**Background**

Florists and gardeners cut green stems all day with one hand. We make small garden hand tools and want low-priced bypass pruning shears, in which a blade passes beside a hook. They live in wet grass, sap and belt pouches, and are often put away dirty.

**Goals**

- Cut green stems up to 18 mm thick, and soft stalks without folding them.
- Work with a hand force of 200 N. A squeeze of 300 N must leave no permanent bend.
- Reopen unaided after each cut. Closing the empty shears may take 25 N at most at the middle of the grips.
- Suit smaller hands: at full opening, no more than 110 mm over the grips at their middle.
- Lock shut with the thumb of the hand that holds them, with 10 N at most. The lock must stay where it is put and engage only when the jaws are shut.
- Last 200,000 cuts.
- Let the owner sharpen the blade, and reset how closely the jaws run, with ordinary hand tools.

**Constraints**

- Length when shut: 220 mm at most, to suit our pouch.
- Mass: 220 g at most.
- Volume: 100,000 a year.
- Factory cost: 4 euros at most, packed.
- Any shaping tool may have one side movement besides its opening and closing.
- Assembly is bench work by semi-skilled staff. They can make one adjustment per tool, but cannot fit parts to each other by hand.

**Design reasoning**

**What the hand puts in**

I take the hand force 95 mm from the pivot and a stem drawn well into the jaws at 27 mm. The ratio is 95/27 = 3.5, so 200 N at the hand gives about 700 N at the stem. The worst squeeze, 300 N, gives 1,056 N. Hand and stem load the pivot in the same direction, so it carries 1,356 N. These figures size everything near the pivot.

A thick stem can't start so deep. With the jaws 35 degrees open, a 20 mm stem sits with its centre about 41 mm out, where the ratio is only 95/41 = 2.3. That is the price of a single pivot. A geared or linked head would do better, but adds pieces that 4 euros won't carry.

The hand's span limits the opening. At 35 degrees the grips measure 96 mm over their outsides, 80 mm from the pivot. At 45 degrees they would measure 108 mm there and 120 mm where I count the hand force. Since 35 degrees already admits the stem, I stop there. I also leave some of the 220 mm length unused: at this opening, each further 10 mm down the handles adds about 6 mm of span.

**Cast arms, steel only where it cuts**

Each arm could be a flat steel pressing. A strip of 3 x 15 x 130 mm weighs only 46 g, so mass doesn't rule it out. But it offers no seat for a spring, no track for a lock and nothing thick enough for the palm, and each of those becomes another piece to join. Forged aluminium would be tougher, but its pockets and pegs would need machining, which the cost aim rules out.

I choose pressure die casting in aluminium A380. One shot forms the handle, spring peg, lock track, stops and rivet studs. Zinc casts as easily but is about 2.4 times as dense. With the tool at 190 g, 30 g is left, and zinc would use that up once the arms held more than 21 g of aluminium. They hold far more.

The arms are 17 mm thick. Their outsides have 2 degrees of draft. The handles are cored from their inner sides, so a single slide forms the pockets and the spring peg. I estimate 140 MPa at the handles' waists under 300 N, against a yield of 160 MPa. That margin is thin and needs a test.

Blade and hook are blanked from 3 mm strip, hardened and ground. The blade is O1 tool steel at 57 HRC with a 20 degree bevel and a PTFE lacquer against sap and rust. The hook is 420 stainless at 52 HRC; it supports the stem and doesn't need so fine an edge. A groove 1.2 mm behind its edge, 0.6 mm deep, gives sap somewhere to go.

Screwed-on blades could be replaced, but they need threads, screws and more bench time. I rivet them on cast studs instead, again for cost. The blade's 8 mm stud is 16 mm from the pivot, so it carries 300 x 95/16 = 1,781 N, or 35 MPa in shear. Two 6 mm studs hold the hook, at an estimated 64 MPa. All the studs end 0.3 mm below the shear faces.

The blade is most likely to crack where its edge ends near the pivot. There the edge runs into a round relief 4 mm wide, with 5.5 mm of steel left between it and the pivot hole. I estimate 500 to 640 MPa there at 200 N, against a fatigue limit near 700 MPa.

**A pivot that keeps its setting**

A plain rivet is cheapest, but the owner couldn't reset it. I use a bolt and an M6 all-metal lock nut. The blade arm turns on a bought, PTFE-lined flanged bush of 8 mm bore, which also joins arm and blade. Its pressure is 1,356/(8 x 5.1) = 33 MPa. The bolt's head runs on the bush's flange.

The blade arm would tend to turn the bolt, so a hexagon neck keys the bolt into the hook. The nut bears on a metal boss of the hook arm. The yellow nylon collar round it is trim with 0.2 mm of float, so creep in the nylon can't loosen the jaws.

The nut is set to 0.02 mm of end play, about 7 degrees of turn on a 1 mm pitch. Over the 14 mm bolt head, that lets the blade's tip, 62 mm out, move 0.02 x 62/14 = 0.09 mm.

**Spring and stops**

The spring must work between 23 mm when shut and 51 mm when open. A round-wire coil with 60 mm of free length would be about 5.5 times as long as wide, and could buckle as the handles swing. The turns of a bought double volute spring nest and guide each other. At 0.8 N/mm it pushes with (60 - 23) x 0.8 = 29.6 N when shut and still has 9 mm of preload when open.

Closing ends on a TPE bumper, and then on metal shoulders 2 degrees past the locked position. That overtravel frees the lock. A bumper of about 60 Shore A that touched from the locked position would add an estimated 25 N at the grips to the spring's 18.6 N, where 25 N is allowed in all. At 20 Shore A it is about a fifth as stiff, which leaves 5 N, still too much with a spring 10% stiffer. So it also stands 0.5 mm clear when locked, gives 0.5 mm instead of 1 mm, and adds about 3 N. Opening ends with the solid flank of the blade's heel on the hook arm. The lock tooth beside the flank stays 0.5 mm clear, so it doesn't take the blow.

**The lock**

A catch at the handle ends would see little load, but the thumb can't reach it. I put a nylon slide near the pivot, straddling a web of the hook arm. Its 3 mm steel pin moves 5 mm into the path of the blade's tooth. The spring's moment, 29.6 x 48 N mm, acts on the pin at a lever of 16.8 mm, which gives 85 N. The tooth's face is parallel to the slide, so this load doesn't push the lock back. A sprung ball holds either setting. A nose on the slide meets the blade arm's rim unless the jaws are shut.

**Putting it together**

The grips are moulded in TPE over the painted arms. The hook is riveted to its arm on a mandrel through the pivot holes. On the other side the bumper goes in, the bush is pressed through arm and blade, and the stud is riveted. The arms are greased and crossed, and the bolt, collar and nut follow. After the nut is set, the detent spring, ball and lock go on, and the pin is pressed through the lock. The volute spring is last.

**Check against the brief**

- Stem of 18 mm: met for size, since 20 mm fits. Cutting it with 200 N, and cutting soft stalks cleanly, are to be tested; the second depends on the nut's setting. On the thickest stems 200 N gives only 200 x 2.3 = 460 N; if they need more, the lever ratio must rise.
- No permanent bend at 300 N: to be tested. I estimate that a set begins near 340 N.
- Reopening: the spring keeps 7 N when open; to be tested with sap in the pivot.
- Closing force: not shown yet, to be measured with the stiffest springs delivered. The spring takes 29.6 x 48/80 = 18 N at the locked position and (60 - 21.3) x 0.8 x 48/80 = 18.6 N at the shoulders, where the bumper adds about 3 N: 21.6 N in all. With a spring 10% stiffer it is 20.5 + 3 = 23.5 N. That leaves 1.5 N for friction at the pivot and blades, which I haven't worked out; a softer spring may be needed. So soft and short a bumper cushions the shoulders little, which the test of 200,000 cuts must cover.
- Span: met against 110 mm, with 96 to 103 mm at the middles of the two grips, which lie about 80 and 90 mm from the pivot.
- Lock: about 7 N by estimate with the handles squeezed, and as much to dislodge it, to be tested. It goes home only with the jaws shut, though it can creep about 3 mm when they are half a degree open, and less when they are wider. The nose needs a squarer end and a closer fit in its notch to prevent that.
- 200,000 cuts: to be tested. The blade's upper estimate is within a tenth of its fatigue limit, so that stress must first be worked out more closely, and more steel left at the relief if it stays so high.
- Sharpening and adjustment: met. The bevel faces away from the hook, and the pivot takes a 10 mm spanner and a 4 mm key.
- Length and mass: met, 194 of 220 mm and 190 of 220 g.
- Cost: not costed, so pieces, assembly and packing must be priced against the 4 euros before release. Casting, riveting and the short list of bought parts serve it.
- Tooling and assembly: met. No tool needs more than one slide, and the nut is the only adjustment.

Some weak spots remain. A worn-out blade can't be replaced. The blade can rust where its lacquer wears off; it must become stainless, or the buyer must agree to oiling, which I have yet to ask. The soft bumper's stem grips its hole only about a fifth as hard as one of 60 Shore A would, so sticky sap may pull it out; it needs a tighter fit or glue. The aluminium opening stop may bed in by up to 0.6 degrees. Nut and bolt stand 7.5 mm above the front face and can catch in a pouch, until they get a smooth cap that isn't in the model yet.

design.py (build123d, millimetres) builds the pieces and their assembly, and ends with product, the parts list, where each made piece names the folder of its shop programs. Its other words: bodies: what moves as one, the first standing still; joins: how the copies of a body hold; joints: a tree, each at 0 in the pose drawn; after: joints that move first; holds_by: the pair that keeps a setting, or hand, or load; stops: copies that meet at the end of a range; followers: pushed along until they touch; springs: their two ends; order: each copy with the way it comes from, and how far; show: about six seconds of the product at work; set: formed after fitting; bends: pressed aside as the other moves; yearly: how many are made in a year; spec: the ratings, loads, sizes and flows of such a product; aside: pushed off its place meanwhile.

FILE: design.py
"""Bypass pruning shears, shut and locked. Arms, grips, blade and hook share one origin: the pivot, in the shear plane."""
from functools import cache
from itertools import accumulate
from math import cos, pi, radians, sin, tan

from build123d import *


# Heights above and below the shear plane
HALF = 8.5  # faces of the arms
STEEL = 3  # blade below, hook above
RELIEF = 0.3  # each arm clears the other's steel
GRIP_HALF, TANG_HALF, WEB_HALF = 7.6, 3.5, 3.5
LEDGE = 4.8  # step along the back of the finger

# Arms and grips
BREAK, GRIP_ROUND = 0.7, 1.4
DRAFT, CORE_DRAFT, WALL = 2, 4, 3
FINGER_START, FINGER_L, FINGER_DROP = 11, 32, 2.5
GRIP_END, KEY_D, GROOVE_W, GROOVE_FLOOR = 4, 3, 1.2, 2.3
OPENING, OVERTRAVEL = 35, 2  # degrees each way from the locked pose

# Pivot
THREAD, THREAD_BLANK, NUT_AF, NUT_H, NUT_TURN = 6, 5.35, 10, 6, 12  # M6 x 1, nut to DIN 980 V
BORE, JOURNAL, NECK_AF, KEY_AF, PILOT_BORE, PILOT = 8, 7.95, 6.8, 6.95, 6.5, 6.45
HEAD_D, HEAD_H, END_PLAY, SOCKET_AF, SOCKET_DEEP = 14, 2.4, 0.02, 4, 3.5  # takes a 4 mm hex key
SLEEVE_SEAT, SLEEVE_D, SLEEVE_L, FLANGE_D, FLANGE_T, SLEEVE_MOUTH = 10, 10.04, 5.5, 15, 1, 10.8  # wrapped bush to ISO 3547
COLLAR_D, RIM = 20, 14.5
COLLAR_T, COLLAR_FLOOR, NUT_SINK, NUT_BOSS_D, REAR_RIM = 2.4, 1.2, 1, 9.4, 14
HEAD_SEAT = -HALF + HEAD_H + END_PLAY + FLANGE_T
COLLAR_SEAT, NUT_SEAT = HALF - COLLAR_T, HALF - NUT_SINK
TAKE_UP = 0.5  # the bolt's shoulders stand this far short, so that the nut can draw the blades together
JOURNAL_END, NECK_END, PILOT_END = -TAKE_UP, STEEL - TAKE_UP, NUT_SEAT - 2
THREAD_START, BOLT_END = PILOT_END + 1, NUT_SEAT + NUT_H + 2.5  # two full turns pass the nut's locking crown

# Blade and hook: the cast studs that are riveted into them, and their bevels
BLADE_STUDS, BLADE_STUD_D = [(-11.3, -11.3)], 8
HOOK_STUDS, HOOK_STUD_D = [(-21, 7.5), (-10, -6.5)], 6
STUD_PLAY, COUNTERSINK, SEAT_PLAY = 0.2, 0.7, 0.35
SAP_LAND, SAP_DEEP, SAP_SLOPE = 1.2, 0.4, 12  # groove behind the hook's edge
WHEEL_OVER = 1  # a ground face runs on so far past its line
BLADE_BEVEL, BLADE_LAND = 20, 0.05
HOOK_BEVEL, HOOK_LAND = 60, 1
TIP_BEVEL, TIP_LAND = 40, 1.8

# Thumb lock, in its own frame: the origin on the pin, y along the slide
LOCK = Pos(14, -13.5) * Rot(0, 0, 16)
OUTWARD, ALONG, UP, DOWN = list(Plane(LOCK).x_dir), list(Plane(LOCK).y_dir), [0, 0, 1], [0, 0, -1]
PIN_D, TRAVEL, PLAY, LOCK_ROUND, WEB_EDGE, SEAT_WALL = 3, 5, 0.2, 3, 4, -5.8
LOCK_HALF, PIN_L, PIN_HEAD_D, PIN_HEAD_H, PIN_KNURL = 6.5, 13.5, 4.5, 1, 2.6
PIN_HOLE, PIN_SLOT = 2.92, 3.3
TOOTH_ROOM = [(0, -3.5), (0.7, -1.5), (0.7, 6.5), (0, 11)]  # hollow in the lock's back for the blade's tooth
NOSE_AT, NOSE_W, NOSE_PLAY = (-1.5, 8.2), 3.5, 0.5  # on the rear cheek; the blade arm's rim bars it until the jaws are shut
LOCK_BACK = [(6, -22.5), (7, -8), (5.5, 14)]  # the front ends in a land
LOCK_FOOT = [(SEAT_WALL + PLAY, LOCK_BACK[-1][1]), (SEAT_WALL + PLAY, -14.8), (5, -22.5)]
FAN, FAN_START, FAN_STEP, RIB_HIGH, RIB_STARTS = (-17, -6.5), 22, -12, 0.6, [19.5, 14, 15, 13, 15]
WINDOW_AT, WINDOW_L, WINDOW_W = (-4, -17.5), 6.5, 2.5
BALL_D, DETENT_Y, DETENT_FLOOR, NOTCH, NOTCH_FLANK = 3, -11, -4.5, 0.8, 30
DETENT_HOLE, DETENT_D, DETENT_WIRE, DETENT_FREE = 3.1, 2.8, 0.4, 9
BALL_X = WEB_EDGE + PLAY + NOTCH - BALL_D / 2 / cos(radians(NOTCH_FLANK))
DETENT_L = BALL_X - BALL_D / 2 - DETENT_FLOOR

# Volute spring, and the handles' pockets by the two ends of their floors
SPRING_Y, SPRING_D, SPRING_LEFT, SPRING_RIGHT = -48, 11, -12.5, 10.5
SPRING_FREE, SPRING_RATE = 60, 0.8  # fitted at 23 when locked and 51 when open
SPRING_TURNS, SPRING_STRIP, SPRING_STEP = 4, 0.35, 0.5
POCKET_HALF, BOSS_D, PEG_D, PEG_L, PEG_CORE = 5.3, 8, 6.6, 5, 3.4  # the spring's end turns wedge on the pegs
HOOK_POCKETS = [((18, -39.5), (11, -54.5)), ((11, -58), (14.5, -76)), ((15, -79), (16, -96))]
BLADE_POCKETS = [((-17.5, -38.5), (-14.5, -54.5)), ((-16.5, -58), (-19, -76)), ((-19.5, -79), (-18.5, -94))]

# Bumper, in its own frame: the origin on its seat in the blade arm, y toward the hook arm
BUMPER = Pos(-1.7, -29.8, -4.4) * Rot(0, 0, -81.5)
BUMPER_D, BUMPER_H = 5, 2.1  # 0.5 mm clear when locked, and gives 0.5 mm before the shoulders meet
STEM_D, STEM_L, STEM_HOLE = 3.5, 3.5, 3.2


def on_lock(x, y):
    return tuple((LOCK * Pos(x, y)).position)[:2]


def polar(radius, angle):
    return radius * cos(radians(angle)), radius * sin(radians(angle))


def turned(points, angle):
    return [tuple(Vector(p).rotate(Axis.Z, angle))[:2] for p in points]


def outside(points, gap):
    """The run that lies gap outside this one."""
    spots = [Vector(p[:2]) for p in points]
    ways = [(b - a).normalized() for a, b in zip(spots[:1] + spots, spots[1:] + spots[-1:])]
    return [(p.X + w.Y * gap, p.Y - w.X * gap) for p, w in zip(spots, ways)]


def corners(*points):
    return [[p] for p in points]


# Outlines go counter-clockwise, as lists of runs. A run is a smooth curve up to the first point of the next.
# A third number is the width of the chamfer or rounding at that point.

# Hook arm and its grip
THROAT = [(6.5, 11.5), (2, 12), (-3, 11), (-8.5, 9.5, 0.5), (-13, 10.5, 0.5), (-17, 13, 0.5), (-24, 23.5, 0.5), (-28.5, 33, 0.5), (-30.5, 40)]
HOOK_SEAM = [(18.5, -105.5), (18.5, -88), (17, -73), (15, -59.5), (17, -50), (21, -45)]
HOOK_HORN, HORN_GATE = [(27.5, -42), (27.5, -40.3)], 8  # its end is trimmed flat over the gate's height
HOOK_ARM = [
    [(-34, 40), (-33.5, 26.5), (-30, 9), (-23.5, -4.5), (-16.5, -14), (-4.5, -26.5)], [(1, -31), (3.5, -33.5)],  # back
    [(4.5, -36.5), (6, -44), (6.5, -54, 1.4)], [(5.5, -66.5, 1.2), (8, -77), (11.5, -92)],  # inner side
    [(13.5, -108)], [(16.5, -107.5), (18, -107)], HOOK_SEAM,
    *corners(*HOOK_HORN, on_lock(WEB_EDGE, -27.5)),  # web
    [on_lock(WEB_EDGE, 12), polar(RIM, 14), polar(RIM, 30), (10, 10)], THROAT[:-1], [THROAT[-1], (-32.3, 42.3)]]  # head and finger
FLANK = [[(-18, -13), (-18, -8), (-20.5, -1), (-26, 12), (-30, 27)], *corners((-31.5, 41), (-31.5, 46), (-40, 46), (-40, -13))]
LOCK_SEAT = [[polar(RIM + 0.05, a) for a in (5, -15, -37)],
             *corners(polar(RIM + 0.05, -58), on_lock(SEAT_WALL, -20), on_lock(10, -31.5), on_lock(10, 15))]
HOOK_RIB = [*corners((23, -42), (12, -52), (15, -102), (13.2, -108.5, 0.3), (13.2, -127.5, 0.3), (17.5, -131)),
            [(20.5, -131), (22, -115), (22.8, -95), (20.5, -77), (17.5, -60), (19.3, -52)], [(24.3, -45.7)]]  # bare along the tang's inner side
HOOK_GROOVE = [outside(HOOK_SEAM, GROOVE_W)[:-1], *corners(outside(HOOK_SEAM, GROOVE_W)[-1], (19, -43), (10, -50), (10, -103))]
HOOK_KEYS = [(17.7, -113), (17.3, -122)]
HOOK_NECK_CORE = [(2.5, -25), (7, -35.5), (11, -35.5), (7.5, -25)]
HOOK_GRIP = [
    [(14, -106, 0.6), (14, -117)], [(13.8, -129.5), (16.5, -134)], [(19.5, -137.5, 0.6), (20.7, -138, 0.6)],
    [(21.7, -136.5, 0.6), (23, -129, 2.5), (25, -112, 3.5), (24.5, -88, 3.5), (22.5, -75, 3.5), (20, -60, 3), (22, -52, 3), (26.5, -45.5, 2)],
    *corners((27.2, -41.7, 0.8), (21, -40.5, 0), (12, -50, 0))]

# Blade arm and its grip
CLOSED_STOP = [(0, -32), (-2, -14.5)]
BUMPER_SEAT = [(-1, -33.5), (-2.1, -26.2), (-0.7, -25.8)]  # a step back from the stop
BLADE_SEAM = [(-26, -29), (-21, -38.5), (-19, -52), (-21, -67.5), (-22, -80), (-20.5, -96)]
BLADE_ARM = [
    [(-21.5, -8.5), (-22, -15, 2), (-23.5, -22, 2)],  # neck
    BLADE_SEAM[:-1], [BLADE_SEAM[-1], (-20, -97.5)], [(-18.5, -98)],
    [(-14, -98.5), (-12, -83), (-10.5, -65)], [(-10, -50), (-9.7, -48)], *corners((-9, -46.5), *BUMPER_SEAT, CLOSED_STOP[1]),  # inner side
    [polar(REAR_RIM, a) for a in range(-90, 150, 30)], [polar(REAR_RIM, 150), (-18.5, -1.5)]]  # head
SHOULDER = [[(-26, -14.2), (-20, -16.5, 1), (-11, -24, 1.2)], *corners((0.5, -34), (20, -34), (20, 20), (-26, 20))]
BLADE_GATE = [(-26, -34), (-26, -40)]  # a land on the rib
BLADE_RIB = [*corners((-23, -32), BLADE_GATE[0]), [BLADE_GATE[1], (-22.7, -47), (-22, -56), (-24.5, -79), (-23, -100), (-21.7, -110)],
             *corners((-21.7, -120), (-16.7, -120, 0.3), (-13.8, -99, 0.3), (-16, -95), (-16, -40))]  # bare along the tang's inner side
BLADE_GROOVE = [outside(BLADE_SEAM, GROOVE_W)[1:-1], *corners(outside(BLADE_SEAM, GROOVE_W)[-1], (-15, -94), (-15, -36))]
BLADE_KEYS = [(-18.7, -103)]
BLADE_NECK_CORE = [(-19.5, -21.5), (-21, -29), (-18, -35), (-5, -35)]
BLADE_GRIP = [
    [(-25.5, -29, 0.8), (-28, -34.5, 2), (-28.3, -39, 2.5), (-25.5, -47, 3), (-24.5, -55, 3), (-26.5, -70, 3), (-27, -86, 3), (-25, -101, 3), (-23.7, -111, 3)],
    [(-24, -120.5, 2), (-22.5, -124)], [(-20, -126.7, 0.6), (-18.8, -126.8, 0.6)], [(-18, -125.3, 0.6), (-16, -111)],
    *corners((-14.3, -96.5, 0.6), (-15, -45, 0), (-19, -30, 0))]

# Hook, and its seat in the hook arm
HOOK_EDGE = outside(THROAT, 0.7) + [(-30.8, 48), (-31, 54)]
HOOK_TIP = [(-28, 56.5), (-34.3, 54), (-37.5, 49)]  # foot of the tip's chamfer
HOOK_HEEL = [(-21.5, -3), (-18.5, -7.5), (-12, -14), (-5, -12.5), (4, -11), (10.5, -5), (11, 3), (9, 8)]
HOOK = [HOOK_EDGE[:-1], [HOOK_EDGE[-1], (-32.5, 55.5), (-35, 53)], [(-36, 49), (-36.5, 40), (-36, 29.5), (-33.5, 17)], [(-30, 9.5)], [(-25.5, -0.5)], HOOK_HEEL]
HOOK_SEAT = [outside(HOOK_HEEL, SEAT_PLAY)[:-1], *corners(outside(HOOK_HEEL, SEAT_PLAY)[-1], (8, 16), (-28, 50), (-40, 50), (-40, -3.2))]

# Blade, and its seat in the blade arm. The tooth on its heel bears on the lock pin when shut; the solid flank beside it meets the hook arm when open.
BLADE_EDGE = [(-33.2, 52.8), (-29.5, 29), (-11.5, 5)]  # an arc
RUNOUT_W, RUNOUT_TURN = 4, 210  # round-bottomed relief in which the edge runs out
BLADE_TAIL = [(-16.5, -2.5), (-19.5, -11), (-17.5, -17.3), (-11, -22), (-4, -21.5)]
TOOTH = [polar(REAR_RIM, -45), on_lock(PIN_D / 2 + 0.05, 1.7), on_lock(PIN_D / 2 + 0.05, -1.3)]  # flank, root and tip
TOOTH_ROUND, TOOTH_CLEAR = 1, 0.5  # at both ends of the flank; between the tooth and the opening stop
BLADE = [[BLADE_EDGE[-1]], BLADE_TAIL[:-1], [BLADE_TAIL[-1]], [polar(REAR_RIM, a) for a in (-102, -83, -64)],
         *corners(*TOOTH, on_lock(3.7, 0.5), on_lock(3.3, 9)),
         [on_lock(3.7, 16), (10, 10.5), (4, 18.5), (-3, 25), (-16, 36.5), (-23, 43.5)], [(-31.2, 53.2)], [BLADE_EDGE[0]]]
BLADE_SEAT = [outside(BLADE_TAIL, SEAT_PLAY)[:-1], *corners(outside(BLADE_TAIL, SEAT_PLAY)[-1], (18, -21), (18, 18), (-24, 18), (-24, -3))]

# The back of the hook arm is cut away for the blade and its arm; the spur that is left carries both stops.
STOP_FACE = [Vector(TOOTH[0]) * (1 - share) + Vector(TOOTH[1]) * share for share in (0.25, 0.88)]  # on the straight of the flank
OPEN_STOP = turned([*STOP_FACE, Vector(TOOTH[2]) - Vector(OUTWARD) * TOOTH_CLEAR], -OPENING)
HEAD_RELIEF = corners(*turned(CLOSED_STOP, OVERTRAVEL), *OPEN_STOP, (4.3, -22.3), on_lock(-4, -7.5), on_lock(12, -7.5), (22, 52), (-42, 52), (-42, -32))


def contour(runs, z=0, inset=0, share=0, width=BREAK):
    """The outline at height z, drawn in by inset and by a share of each point's chamfer."""
    ring = [p for run in runs for p in run]
    flat, moved, edges = [Vector(*p[:2], z) for p in ring], [], []
    for given, a, p, b in zip(ring, flat[-1:] + flat, flat, flat[1:] + flat):
        m, n = (p - a).normalized(), (b - p).normalized()
        moved.append(p + Vector(UP).cross(m + n) * (inset + share * (*given, width)[2]) / (1 + m.dot(n)))
    for end, run in zip(accumulate(map(len, runs)), runs):
        plan, points = ((row + row)[end - len(run):end + 1] for row in (flat, moved))
        chords = [0, *accumulate((b - a).length for a, b in zip(plan, plan[1:]))]
        edges.append(Edge.make_spline(points, parameters=chords) if len(run) > 1 else Edge.make_line(*points))
    return Wire(edges)


def lean(height, angle=DRAFT):
    return abs(height) * tan(radians(angle))


def casting(runs, half):
    """A body drafted both ways from the middle plane, with chamfered edges."""
    levels = [(-half, 1), (BREAK - half, 0), (0, 0), (half - BREAK, 0), (half, 1)]
    return Solid.make_loft([contour(runs, z, lean(z), share) for z, share in levels], ruled=True)


def recess(runs, floor, way, chamfered=False):
    """The drafted room from a floor out through the front (way 1) or the back (way -1)."""
    levels = [(floor, 0), (way * (HALF - BREAK), 0), (way * (HALF + BREAK), -2)] if chamfered else [(floor, 0), (way * (HALF + 1), 0)]
    return Solid.make_loft([contour(runs, z, -lean(z - floor), share) for z, share in levels], ruled=True)


def cushion(runs):
    """A body whose sides and end are rounded over its whole height."""
    angles, tip, wires = [radians(a) for a in range(-84, 85, 28)], min(p[1] for run in runs for p in run), []
    for a in angles:
        share = 1 - cos(a)
        shorter = [[(x, y + share * GRIP_END * max(0, 1 - (y - tip) / 20), *width) for x, y, *width in run] for run in runs]
        wires.append(contour(shorter, GRIP_HALF * sin(a) / sin(angles[-1]), 0, share, GRIP_ROUND))
    return Solid.make_loft(wires)


def bevel(edge, z, angle):
    """What is ground off left of an edge: from height z, upward for a positive angle and downward for a negative one."""
    rise = (STEEL + 0.2 - abs(z)) * (1 if angle > 0 else -1)
    run = rise / tan(radians(angle))
    start, left, back = edge @ 0 + Vector(0, 0, z), Vector(UP).cross(edge % 0), -WHEEL_OVER
    section = [start + left * across + Vector(0, 0, up) for across, up in ((back, back * rise / run), (run, rise), (back, rise))]
    return Solid.sweep(Face(Wire.make_polygon(section)), edge)


def stud(diameter, start, end, draft=CORE_DRAFT):
    """A drafted pin along z that has this diameter at start and narrows toward end."""
    tip = diameter / 2 - lean(end - start, draft)
    return Solid.make_cone(diameter / 2, tip, abs(end - start), Plane((0, 0, start), z_dir=(0, 0, end - start)))


def rivet_room(diameter, way):
    """A stud's hole, countersunk from the shear plane, in the hook (way 1) or the blade (way -1)."""
    radius = diameter / 2
    with BuildPart() as room:
        with BuildSketch(Plane.XZ):
            Polygon((0, 0), (radius + COUNTERSINK, 0), (radius, way * COUNTERSINK), (radius, way * STEEL), (0, way * STEEL), align=None)
        revolve()
    return room.part


def rivet(diameter, way, riveted):
    """A stud that fills its hole and ends under the shear face; or the same metal as cast, slimmer and taller."""
    with BuildPart() as filled:
        add(rivet_room(diameter, way))
        split(bisect_by=Plane((0, 0, way * RELIEF), z_dir=(0, 0, way)))
    root = diameter - STUD_PLAY
    height = filled.part.volume / (pi / 4 * (root - lean(STEEL)) ** 2)
    return filled.part if riveted else stud(root, way * STEEL, way * (STEEL - height), DRAFT)


@cache
def arm_blank(hook):
    """An arm before its recesses: the body, and the grooved rib and pierced tang that key the grip."""
    outline, rib, groove, keys = (HOOK_ARM, HOOK_RIB, HOOK_GROOVE, HOOK_KEYS) if hook else (BLADE_ARM, BLADE_RIB, BLADE_GROOVE, BLADE_KEYS)
    with BuildPart() as arm:
        add(casting(rib, TANG_HALF))
        add([recess(groove, way * GROOVE_FLOOR, way) for way in (1, -1)], mode=Mode.SUBTRACT)
        with Locations(keys):
            add([stud(KEY_D, way * (TANG_HALF + 0.1), 0) for way in (1, -1)], mode=Mode.SUBTRACT)
        add(casting(outline, HALF))
        if hook:
            split(bisect_by=Plane.YZ.offset(HOOK_HORN[0][0] - lean(HORN_GATE / 2)), keep=Keep.BOTTOM)
    return arm.part


def pocket(start, end):
    """A pocket in a handle's inner side, drafted along x."""
    way = -1 if start[0] > 0 else 1
    deepest = max(start[0], end[0], key=abs) - way * 0.5
    with BuildPart() as core:
        with BuildSketch(Plane((deepest, (start[1] + end[1]) / 2, 0), x_dir=(0, 1, 0), z_dir=(way, 0, 0))):
            RectangleRounded(start[1] - end[1], 2 * POCKET_HALF, 2)
        extrude(amount=16, taper=-CORE_DRAFT)
        floor = Plane(start, z_dir=Vector(0, 0, way).cross(Vector(end) - Vector(start)))
        split(bisect_by=floor)
        fillet(core.faces().filter_by(floor).edges(), 0.8)
    return core.part


def peg_core(seat):
    """The hole that keeps peg and boss to an even wall."""
    return Plane((seat, SPRING_Y, 0), x_dir=(0, 1, 0), z_dir=(-seat, 0, 0)) * stud(PEG_CORE, PEG_L + 0.5, -3.5, 3)


def handle_cores(pockets, seat):
    """A handle's pockets, less the boss for the spring."""
    way = -1 if seat > 0 else 1
    root = pockets[0][0][0] - way
    with BuildPart() as cores:
        add([pocket(*ends) for ends in pockets])
        with Locations(Plane((0, SPRING_Y, 0), x_dir=(0, 1, 0), z_dir=(1, 0, 0))):
            add(stud(BOSS_D + 2 * lean(seat - root, 3), root, seat, 3), mode=Mode.SUBTRACT)
        fillet(cores.edges().filter_by(GeomType.ELLIPSE).sort_by(SortBy.LENGTH)[-1], 0.5)
        add(peg_core(seat))
    return cores.part


def spring_peg(seat):
    with BuildPart() as peg:
        with BuildSketch(Plane((seat, SPRING_Y, 0), x_dir=(0, 1, 0), z_dir=(-seat, 0, 0))):
            Circle(PEG_D / 2)
        extrude(amount=PEG_L, taper=DRAFT)
        fillet(peg.edges().filter_by(GeomType.CIRCLE).sort_by(SortBy.RADIUS)[0], 0.7)
        add(peg_core(seat), mode=Mode.SUBTRACT)
    return peg.part


def neck_core(points):
    """A pocket in the back of an arm's neck, down to an even wall."""
    with BuildPart() as core:
        with BuildSketch(Plane.XY.offset(HALF - WALL)) as floor:
            Polygon(points, align=None)
            fillet(floor.vertices(), 1.2)
        extrude(amount=-2 * HALF, taper=-3)
        fillet(core.edges().group_by(Axis.Z)[-1], 0.8)
    return core.part

def make_hook_arm(drilled=True, riveted=True):
    with BuildPart() as arm:
        add(arm_blank(True))
        add([recess(HEAD_RELIEF, RELIEF, -1), recess(HOOK_SEAT, STEEL, -1)], mode=Mode.SUBTRACT)
        add([recess(LOCK_SEAT, way * WEB_HALF, way) for way in (1, -1)], mode=Mode.SUBTRACT)
        add(Solid.make_loft([contour(FLANK, LEDGE, 1.2), contour(FLANK, HALF + 0.5, -0.2)], ruled=True), mode=Mode.SUBTRACT)
        with BuildSketch(Plane.YZ.shift_origin((0, FINGER_START, HALF + 0.1))):  # the finger thins toward its tip
            with BuildLine():
                slope = TangentArc((0, 0), (FINGER_L, -FINGER_DROP), tangent=(1, 0))
                Polyline(slope @ 1, (FINGER_L, 1), (0, 1), (0, 0))
            make_face()
        extrude(amount=-40, mode=Mode.SUBTRACT)
        add([handle_cores(HOOK_POCKETS, SPRING_RIGHT), neck_core(HOOK_NECK_CORE)], mode=Mode.SUBTRACT)
        add(spring_peg(SPRING_RIGHT))
        with Locations(HOOK_STUDS):
            add(rivet(HOOK_STUD_D, 1, riveted))
        with BuildSketch(Plane.XY.offset(COLLAR_SEAT)):
            Circle(COLLAR_D / 2 + 0.25)
        extrude(amount=COLLAR_T, taper=-CORE_DRAFT, mode=Mode.SUBTRACT)
        add(stud(NUT_BOSS_D, COLLAR_SEAT, NUT_SEAT))  # the nut bears on this boss
        with BuildSketch(Plane(LOCK).offset(RELIEF)), Locations((0.1, -TRAVEL / 2)):  # the lock pin bears on its inner side
            SlotOverall(TRAVEL + PIN_SLOT - 0.1, PIN_SLOT, rotation=90)
        extrude(amount=WEB_HALF, taper=-DRAFT, mode=Mode.SUBTRACT)
        with BuildSketch(Plane(LOCK)), Locations(WINDOW_AT):
            SlotOverall(WINDOW_L, WINDOW_W, rotation=90)
        extrude(amount=WEB_HALF, both=True, taper=-CORE_DRAFT, mode=Mode.SUBTRACT)
        if drilled:  # for the bolt's pilot and the detent
            Hole(PILOT_BORE / 2)
            mouth, drill = WEB_EDGE + 1, DETENT_HOLE / 2
            with BuildSketch(Plane(LOCK * Pos(0, DETENT_Y))):
                Polygon((DETENT_FLOOR - lean(drill, 31), 0), (mouth, 0), (mouth, drill), (DETENT_FLOOR, drill), align=None)
            revolve(axis=Axis((*on_lock(0, DETENT_Y), 0), OUTWARD), mode=Mode.SUBTRACT)
    return arm.part

def make_blade_arm(drilled=True, riveted=True):
    with BuildPart() as arm:
        add(arm_blank(False))
        add([recess(SHOULDER, -RELIEF, 1, chamfered=True), recess(BLADE_SEAT, -STEEL, 1)], mode=Mode.SUBTRACT)
        add([handle_cores(BLADE_POCKETS, SPRING_LEFT), neck_core(BLADE_NECK_CORE)], mode=Mode.SUBTRACT)
        add(spring_peg(SPRING_LEFT))
        with Locations(BLADE_STUDS):
            add(rivet(BLADE_STUD_D, -1, riveted))
        with BuildSketch(Plane.XY.offset(HEAD_SEAT)):  # sinks the sleeve's flange and the bolt's head
            Circle(FLANGE_D / 2 + 0.3)
        extrude(amount=-HALF - HEAD_SEAT, taper=-CORE_DRAFT, mode=Mode.SUBTRACT)
        with BuildSketch(Plane(Rot(0, 0, -OVERTRAVEL / 2) * LOCK).offset(-STEEL)), Locations(NOSE_AT):  # notch for the lock's nose
            Circle(NOSE_W / 2 + NOSE_PLAY)
            Rectangle(NOSE_W + 2 * NOSE_PLAY, 2 * TRAVEL, align=(Align.CENTER, Align.MAX))
        extrude(amount=-HALF, taper=-DRAFT, mode=Mode.SUBTRACT)
        if drilled:  # for the sleeve and the bumper
            with Locations(Plane((0, 0, HEAD_SEAT), z_dir=DOWN)):
                CounterSinkHole(SLEEVE_SEAT / 2, SLEEVE_MOUTH / 2, counter_sink_angle=90)
            drill, depth = STEM_HOLE / 2, STEM_L + 0.5
            with BuildSketch(Plane(BUMPER)):
                Polygon((0, 1), (drill, 1), (drill, -depth), (0, -depth - lean(drill, 31)), align=None)
            revolve(axis=Axis(BUMPER.position, Plane(BUMPER).y_dir), mode=Mode.SUBTRACT)
    return arm.part


def make_hook_grip():
    with BuildPart() as grip:
        add(cushion(HOOK_GRIP))
        add(arm_blank(True), mode=Mode.SUBTRACT)
    return grip.part


def make_blade_grip():
    with BuildPart() as grip:
        add(cushion(BLADE_GRIP))
        add(arm_blank(False), mode=Mode.SUBTRACT)
    return grip.part


def blade_outline():
    """The curves of the blade's tail, heel and back, closed by the arc of its edge and the relief at its root."""
    with BuildSketch() as blank:
        add(Face(Wire([*contour(BLADE).edges()[:-1], Edge.make_three_point_arc(*BLADE_EDGE)])))
        with Locations(Pos(*BLADE_EDGE[-1]) * Rot(0, 0, RUNOUT_TURN)):
            Circle(RUNOUT_W / 2, mode=Mode.SUBTRACT)
            Rectangle(2 * RUNOUT_W, RUNOUT_W, align=(Align.MIN, Align.CENTER), mode=Mode.SUBTRACT)
        fillet([blank.vertices().sort_by_distance(corner)[0] for corner in TOOTH[:2]], TOOTH_ROUND)
    return blank.face().outer_wire()


def blade_edge():
    """The cutting edge, drawn on past the tip."""
    arc = Edge.make_three_point_arc(*BLADE_EDGE)
    return Edge.make_three_point_arc((arc @ 0 - arc.arc_center).rotate(Axis.Z, -3) + arc.arc_center, *BLADE_EDGE[1:])


def make_blade():
    with BuildPart() as blade:
        with BuildSketch():
            add(Face(blade_outline()))
            Circle(SLEEVE_SEAT / 2, mode=Mode.SUBTRACT)
        extrude(amount=STEEL, dir=DOWN)
        with Locations(BLADE_STUDS):
            add(rivet_room(BLADE_STUD_D, -1), mode=Mode.SUBTRACT)
        add(bevel(blade_edge(), -BLADE_LAND, -BLADE_BEVEL), mode=Mode.SUBTRACT)
    return blade.part


def hook_edges():
    """The hook's edge and the chamfer on its tip, both drawn on past the tip, and the foot of the sap groove."""
    points = [Vector(p) for p in HOOK_EDGE[1:]]
    groove = Edge.make_spline([Vector(p) for p in outside(HOOK_EDGE, -SAP_LAND - WHEEL_OVER)[4:]]).trim(0.2, 0.85)
    return Edge.make_spline([*points, points[-1] + Vector(0, 3)]), Edge.make_three_point_arc(*HOOK_TIP), groove


def bolt_key():
    """The hexagon in the hook that keeps the bolt from turning."""
    with BuildSketch() as key:
        RegularPolygon(KEY_AF / 2, 6, major_radius=False)
        fillet(key.vertices(), 0.4)
    return key.face()


def make_hook():
    edge, tip, groove = hook_edges()
    with BuildPart() as hook:
        with BuildSketch():
            add(Face(contour(HOOK)))
            add(bolt_key(), mode=Mode.SUBTRACT)
        extrude(amount=STEEL, dir=UP)
        with Locations(HOOK_STUDS):
            add(rivet_room(HOOK_STUD_D, 1), mode=Mode.SUBTRACT)
        add([bevel(edge, HOOK_LAND, HOOK_BEVEL), bevel(tip, TIP_LAND, TIP_BEVEL), bevel(groove, SAP_DEEP, -SAP_SLOPE)], mode=Mode.SUBTRACT)
    return hook.part


def lock_room():
    """The channel that straddles the web."""
    spine, wide = WEB_EDGE + PLAY, NOTCH / tan(radians(NOTCH_FLANK))
    with BuildPart() as room:
        with BuildSketch(Plane.YZ.offset(spine)):
            RectangleRounded(60, 2 * (WEB_HALF + PLAY), 0.4)
        extrude(amount=-40, taper=-0.5)
        with BuildSketch(), Locations((spine, DETENT_Y), (spine, DETENT_Y + TRAVEL)):  # the detent's notches
            Polygon((0, -wide), (NOTCH, 0), (0, wide), align=None)
        extrude(amount=WEB_HALF - 1, both=True)
        with BuildSketch(Plane.XY.offset(RELIEF)), Locations((spine, 0)):
            Polygon(TOOTH_ROOM, align=None)
        extrude(amount=-WEB_HALF - PLAY)
    return room.part


def make_thumb_lock():
    with BuildPart() as lock:
        with BuildSketch():
            with BuildLine():
                back = ThreePointArc(LOCK_BACK)
                Polyline(back @ 1, *LOCK_FOOT, back @ 0)
            make_face()
        extrude(amount=LOCK_HALF, taper=1)
        fillet(lock.edges().group_by(Axis.Z)[-1].sort_by(Axis.X)[-1], LOCK_ROUND)
        mirror(about=Plane.XY)
        for k, start in enumerate(RIB_STARTS):  # thumb ribs fan out over both cheeks and the back
            ray = Plane((*FAN, 0), x_dir=polar(1, FAN_START + k * FAN_STEP), z_dir=polar(1, FAN_START + k * FAN_STEP - 90))
            end = (back.find_intersection_points(Axis(ray.origin, ray.x_dir))[0] - ray.origin).length + RIB_HIGH
            low, high, corner = LOCK_HALF - 0.1, LOCK_HALF + RIB_HIGH + 0.2, end - lean(LOCK_HALF)
            with BuildSketch(ray) as rib:
                Polygon((start, -low), (corner, -high), (end, 0), (corner, high), (start, low), align=None)
                fillet(rib.vertices().group_by(Axis.X)[1], LOCK_ROUND + 0.3)
            extrude(amount=1.8, both=True, taper=25)
        with BuildSketch(), Locations(LOCK.inverse()):
            Circle(RIM + PLAY)
        extrude(amount=HALF, both=True, taper=-DRAFT, mode=Mode.SUBTRACT)
        with BuildSketch(Plane.XY.offset(-WEB_HALF)), Locations(NOSE_AT):
            Circle(NOSE_W / 2)
            Rectangle(NOSE_W, TRAVEL + 1, align=(Align.CENTER, Align.MAX))
        extrude(amount=WEB_HALF - LOCK_HALF, taper=1)
        add(lock_room(), mode=Mode.SUBTRACT)
        Hole(PIN_HOLE / 2)
    return lock.part


def make_collar():
    """Trim round the nut's boss. It lies loose under the nut's corners and carries no load."""
    with BuildPart() as collar:
        with BuildSketch():
            Circle(COLLAR_D / 2)
        extrude(amount=COLLAR_T, taper=1)
        fillet(collar.edges().sort_by(Axis.Z)[-1], 0.6)
        with BuildSketch(Plane.XY.offset(COLLAR_FLOOR)):
            RegularPolygon(NUT_AF / 2 + 0.12, 6, major_radius=False)
        extrude(amount=COLLAR_T, taper=-1, mode=Mode.SUBTRACT)
        Hole(NUT_BOSS_D / 2 + 0.15)
    return collar.part


def make_bumper():
    head, stem = BUMPER_D / 2, STEM_D / 2
    with BuildPart() as bumper:
        with BuildSketch() as half:
            Polygon((0, -STEM_L), (stem - 0.4, -STEM_L), (stem, 0.7 - STEM_L), (stem, 0), (head, 0), (head, BUMPER_H), (0, BUMPER_H), align=None)
            fillet(half.vertices().group_by(Axis.Y)[-1].sort_by(Axis.X)[-1], 1.2)
        revolve(axis=Axis.Y)
    return bumper.part


def bolt_profile(stock=0, thread=THREAD):
    """Radius and height: head, journal and pilot with any grinding stock, their lead-ins, and the thread with its cupped end."""
    head, blank, journal, pilot = HEAD_H - HALF, THREAD_BLANK / 2, JOURNAL / 2 + stock, PILOT / 2 + stock
    return [(0, -HALF), (HEAD_D / 2 - 1, -HALF), (HEAD_D / 2, 0.8 - HALF), (HEAD_D / 2, head), (journal, head),
            (journal, NECK_END - 0.5), (pilot, NECK_END), (pilot, PILOT_END - 0.3), (blank, PILOT_END), (blank, THREAD_START),
            (thread / 2, THREAD_START), (thread / 2, BOLT_END - 0.4), (blank - 0.2, BOLT_END), (2, BOLT_END), (0, BOLT_END - 0.6)]


def make_pivot_bolt():
    with BuildPart() as bolt:
        with BuildSketch(Plane.XZ):
            Polygon(bolt_profile(), align=None)
        revolve()
        with BuildSketch(Plane.XY.offset(JOURNAL_END)):  # hexagon neck
            Circle(BORE)
            RegularPolygon(NECK_AF / 2, 6, major_radius=False, mode=Mode.SUBTRACT)
        extrude(amount=NECK_END - JOURNAL_END, mode=Mode.SUBTRACT)
        with BuildSketch(Plane.XY.offset(-HALF)):  # holds the bolt while the nut is set
            RegularPolygon(SOCKET_AF / 2 + 0.02, 6, major_radius=False)
        extrude(amount=SOCKET_DEEP, mode=Mode.SUBTRACT)
    return bolt.part


def make_sleeve():
    bore, outer, flange = BORE / 2, SLEEVE_D / 2, FLANGE_D / 2
    with BuildPart() as sleeve:
        with BuildSketch(Plane.XZ):
            Polygon((bore + 0.4, 0), (flange, 0), (flange, FLANGE_T), (outer, FLANGE_T), (outer, SLEEVE_L - 0.5), (outer - 0.2, SLEEVE_L),
                    (bore, SLEEVE_L), (bore, 0.4), align=None)
        revolve()
    return sleeve.part


def make_detent_spring():
    with BuildPart() as spring:
        with BuildSketch():
            Circle(DETENT_D / 2)
            Circle(DETENT_D / 2 - DETENT_WIRE, mode=Mode.SUBTRACT)
        extrude(amount=DETENT_L)
    return spring.part


def make_lock_nut():
    with BuildPart() as nut:
        with BuildSketch():
            RegularPolygon(NUT_AF / 2, 6, major_radius=False)
        extrude(amount=NUT_H)
        with BuildSketch(Plane.XZ):
            Polygon((THREAD / 2, 0), (NUT_AF / 2, 0), (6, 0.6), (6, NUT_H - 2.2), (3.7, NUT_H), (THREAD / 2, NUT_H), align=None)
        revolve(mode=Mode.INTERSECT)
    return nut.part


def make_volute_spring():
    """Wound strip, whose outer turns cover less and less of the length."""
    length, centre = SPRING_RIGHT - SPRING_LEFT, Pos(0, -SPRING_STEP / 4)  # the innermost turn lies on the axis
    with BuildPart() as spring:  # the two legs of its V-shaped strip are drawn as one band
        for turns in (k / 12 for k in range(12 * SPRING_TURNS + 1)):
            radius = (SPRING_D - SPRING_STRIP) / 2 - SPRING_STEP * turns
            with BuildSketch(Plane(centre * Rot(0, 0, -100 - 360 * turns) * Pos(radius, 0, length / 2) * Rot(90, 0, 0))):
                Rectangle(SPRING_STRIP, length - (length - 4.5) * (1 - turns / SPRING_TURNS) ** 2)
        loft()
    return spring.part


def pin_profile():
    """Radius and height, from the face of the head that bears on the lock's back cheek."""
    head, shank = PIN_HEAD_D / 2, PIN_D / 2
    return [(0, -PIN_HEAD_H), (head - 0.3, -PIN_HEAD_H), (head, 0.3 - PIN_HEAD_H), (head, 0), (shank, 0), (shank, PIN_L - 0.3), (shank - 0.3, PIN_L), (0, PIN_L)]


def make_lock_pin():
    with BuildPart() as pin:  # the knurl under the head, 3.3 over its crests, is drawn plain
        with BuildSketch(Plane.XZ):
            Polygon(pin_profile(), align=None)
        revolve()
    return pin.part


def make_detent_ball():
    with BuildPart() as ball:
        Sphere(BALL_D / 2)
    return ball.part


PIVOT = Pos(0, 0, HALF)

if __name__ == "__main__":
    assembly = Compound(children=[
        PIVOT * make_hook_arm(),  # Hook arm-1
        PIVOT * make_hook_grip(),  # Hook grip-1
        PIVOT * make_hook(),  # Hook-1
        PIVOT * make_blade_arm(),  # Blade arm-1
        PIVOT * make_blade_grip(),  # Blade grip-1
        PIVOT * make_blade(),  # Blade-1
        PIVOT * Pos(0, 0, HEAD_SEAT - FLANGE_T) * make_sleeve(),  # Sleeve-1
        PIVOT * BUMPER * make_bumper(),  # Bumper-1
        PIVOT * make_pivot_bolt(),  # Pivot bolt-1
        PIVOT * Pos(0, 0, COLLAR_SEAT) * Rot(0, 0, NUT_TURN) * make_collar(),  # Collar-1
        PIVOT * Pos(0, 0, NUT_SEAT) * Rot(0, 0, NUT_TURN) * make_lock_nut(),  # Lock nut-1
        PIVOT * Pos(SPRING_LEFT, SPRING_Y) * Rot(0, 90, 0) * make_volute_spring(),  # Volute spring-1
        PIVOT * LOCK * make_thumb_lock(),  # Thumb lock-1
        PIVOT * LOCK * Pos(0, 0, -LOCK_HALF) * make_lock_pin(),  # Lock pin-1
        PIVOT * LOCK * Pos(BALL_X, DETENT_Y) * make_detent_ball(),  # Detent ball-1
        PIVOT * LOCK * Pos(DETENT_FLOOR, DETENT_Y) * Rot(0, 90, 0) * make_detent_spring(),  # Detent spring-1
    ])

YELLOW = "#e8c000 plastic"

product = {
    "name": "Bypass pruning shears",
    "yearly": 100000,
    "pieces": {
        "Hook arm": {"folder": "hook_arm", "material": "aluminium A380", "finish": "#a8a8a8 paint", "set": True},
        "Blade arm": {"folder": "blade_arm", "material": "aluminium A380", "finish": "#a8a8a8 paint", "set": True},
        "Hook grip": {"folder": "hook_grip", "material": "TPE", "finish": YELLOW},
        "Blade grip": {"folder": "blade_grip", "material": "TPE", "finish": YELLOW},
        "Hook": {"folder": "hook", "material": "stainless steel 420", "finish": "stainless steel"},
        "Blade": {"folder": "blade", "material": "tool steel O1", "finish": "black paint"},
        "Bumper": {"folder": "bumper", "material": "TPE 20 Shore A", "finish": YELLOW},
        "Pivot bolt": {"folder": "pivot_bolt", "material": "bolt steel 23MnB4", "finish": "zinc steel",
                       "threads": [{"male": True, "d": THREAD, "pitch": 1, "from": [0, 0, BOLT_END], "to": [0, 0, THREAD_START]}]},
        "Collar": {"folder": "collar", "material": "PA6", "finish": YELLOW},
        "Thumb lock": {"folder": "thumb_lock", "material": "PA6", "finish": YELLOW},
        "Lock pin": {"folder": "lock_pin", "material": "stainless steel 420", "finish": "stainless steel"},
        "Detent spring": {"folder": "detent_spring", "material": "stainless steel 304", "finish": "stainless steel"},
        "Sleeve": {"bought": f"flanged plain bush ISO 3547, PTFE-lined, {BORE} x {SLEEVE_SEAT} x {SLEEVE_L}", "material": "steel", "finish": "steel"},
        "Lock nut": {"bought": "all-metal lock nut DIN 980 V M6", "material": "steel", "finish": "zinc steel",
                     "threads": [{"male": False, "d": THREAD, "pitch": 1, "from": [0, 0, 0], "to": [0, 0, NUT_H]}]},
        "Volute spring": {"bought": f"double volute spring for pruners, {SPRING_D} x {SPRING_FREE} mm free, {SPRING_RATE} N/mm",
                          "material": "stainless spring steel 301", "finish": "stainless steel"},
        "Detent ball": {"bought": f"BALL {BALL_D}", "material": "stainless steel 420"},
    },
    "bodies": {
        "frame": ["Hook arm-1"],
        "blade": ["Blade arm-1", "Blade grip-1", "Blade-1", "Sleeve-1", "Bumper-1"],
        "slider": ["Thumb lock-1", "Lock pin-1"],
        "ball": ["Detent ball-1"],
    },
    "joins": [
        ["Hook grip-1", "Hook arm-1", "overmould"],
        ["Blade grip-1", "Blade arm-1", "overmould"],
        ["Hook arm-1", "Hook-1", "stake"],
        ["Blade arm-1", "Blade-1", "stake"],
        ["Sleeve-1", "Blade arm-1", "press"],
        ["Sleeve-1", "Blade-1", "press"],
        ["Bumper-1", "Blade arm-1", "press"],
        ["Lock pin-1", "Thumb lock-1", "press"],  # knurled under its head
    ],
    "joints": [
        {"name": "jaws", "type": "hinge", "on": "frame", "moves": "blade", "at": [0, 0, HALF], "axis": DOWN, "range": [-OVERTRAVEL, OPENING],
         "after": {"lock": -TRAVEL}},
        {"name": "lock", "type": "slide", "on": "frame", "moves": "slider", "at": [*on_lock(0, 0), HALF], "axis": ALONG, "range": [-TRAVEL, 0],
         "holds_by": ["Detent ball-1", "Thumb lock-1"]},
        {"name": "detent", "type": "slide", "on": "frame", "moves": "ball", "at": [*on_lock(BALL_X, DETENT_Y), HALF], "axis": OUTWARD, "range": [-NOTCH, 0]},
    ],

    "stops": [
        {"joint": "jaws", "at": -OVERTRAVEL, "between": ["Blade arm-1", "Hook arm-1"]},
        {"joint": "jaws", "at": OPENING, "between": ["Blade-1", "Hook arm-1"]},
        {"joint": "lock", "at": 0, "between": ["Lock pin-1", "Hook arm-1"]},
        {"joint": "lock", "at": -TRAVEL, "between": ["Lock pin-1", "Hook arm-1"]},
    ],
    "bends": [["Bumper-1", "Hook arm-1"]],
    "followers": [{"joint": "detent", "between": ["Detent ball-1", "Thumb lock-1"], "toward": 1}],
    "springs": [
        {"copy": "Volute spring-1", "from": ["blade", [SPRING_LEFT, SPRING_Y, HALF]], "to": ["frame", [SPRING_RIGHT, SPRING_Y, HALF]]},
        {"copy": "Detent spring-1", "from": ["frame", [*on_lock(DETENT_FLOOR, DETENT_Y), HALF]], "to": ["ball", [*on_lock(DETENT_FLOOR + DETENT_L, DETENT_Y), HALF]]},
    ],
    "order": [
        {"put": ["Hook arm-1"]},
        {"put": ["Hook grip-1"], "from": [1, 0, 0], "travel": 20},  # moulded in place on the arm
        {"put": ["Hook-1"], "from": DOWN, "travel": 15},  # riveted on a mandrel through the pivot holes
        {"group": "blade side", "steps": [
            {"put": ["Blade arm-1"]},
            {"put": ["Blade grip-1"], "from": [-1, 0, 0], "travel": 20},  # moulded in place on the arm
            {"put": ["Bumper-1"], "from": list(Plane(BUMPER).y_dir), "travel": 10},
            {"put": ["Blade-1"], "from": UP, "travel": 15},
            {"put": ["Sleeve-1"], "from": DOWN, "travel": 15}]},  # centres the blade before its stud is riveted
        {"put": ["@blade side"], "from": DOWN, "travel": 25},
        {"put": ["Pivot bolt-1"], "from": DOWN, "travel": 25},
        {"put": ["Collar-1"], "from": UP, "travel": 15},
        {"put": ["Lock nut-1"], "from": UP, "travel": 15},  # screwed on with the collar turning round it
        {"put": ["Detent spring-1"], "from": OUTWARD, "travel": 15},
        {"put": ["Detent ball-1"], "from": OUTWARD, "travel": 10},
        {"put": ["Thumb lock-1"], "path": [[-TRAVEL * v for v in ALONG], [20 * v for v in OUTWARD]], "aside": {"Detent ball-1": [-NOTCH * v for v in OUTWARD]}},
        {"put": ["Lock pin-1"], "from": DOWN, "travel": 20},
        {"put": ["Volute spring-1"], "from": [0, -1, 0], "travel": 40},  # squeezed and set on its pegs with the handles open
    ],
    "show": [
        {"move": {"jaws": -OVERTRAVEL}, "seconds": 0.3},
        {"move": {"lock": -TRAVEL}, "seconds": 0.6},
        {"move": {"jaws": OPENING}, "seconds": 1.1},
        {"move": {"jaws": -OVERTRAVEL}, "seconds": 1.1},
        {"move": {"jaws": OPENING}, "seconds": 0.9},
        {"move": {"jaws": -OVERTRAVEL}, "seconds": 1.1},
        {"move": {"lock": 0}, "seconds": 0.6},
        {"move": {"jaws": 0}, "seconds": 0.3},
    ],
    "spec": {"size": [64, 194, None], "grams": 190, "loads": [{"joint": "jaws", "newtons": 200}]},
}
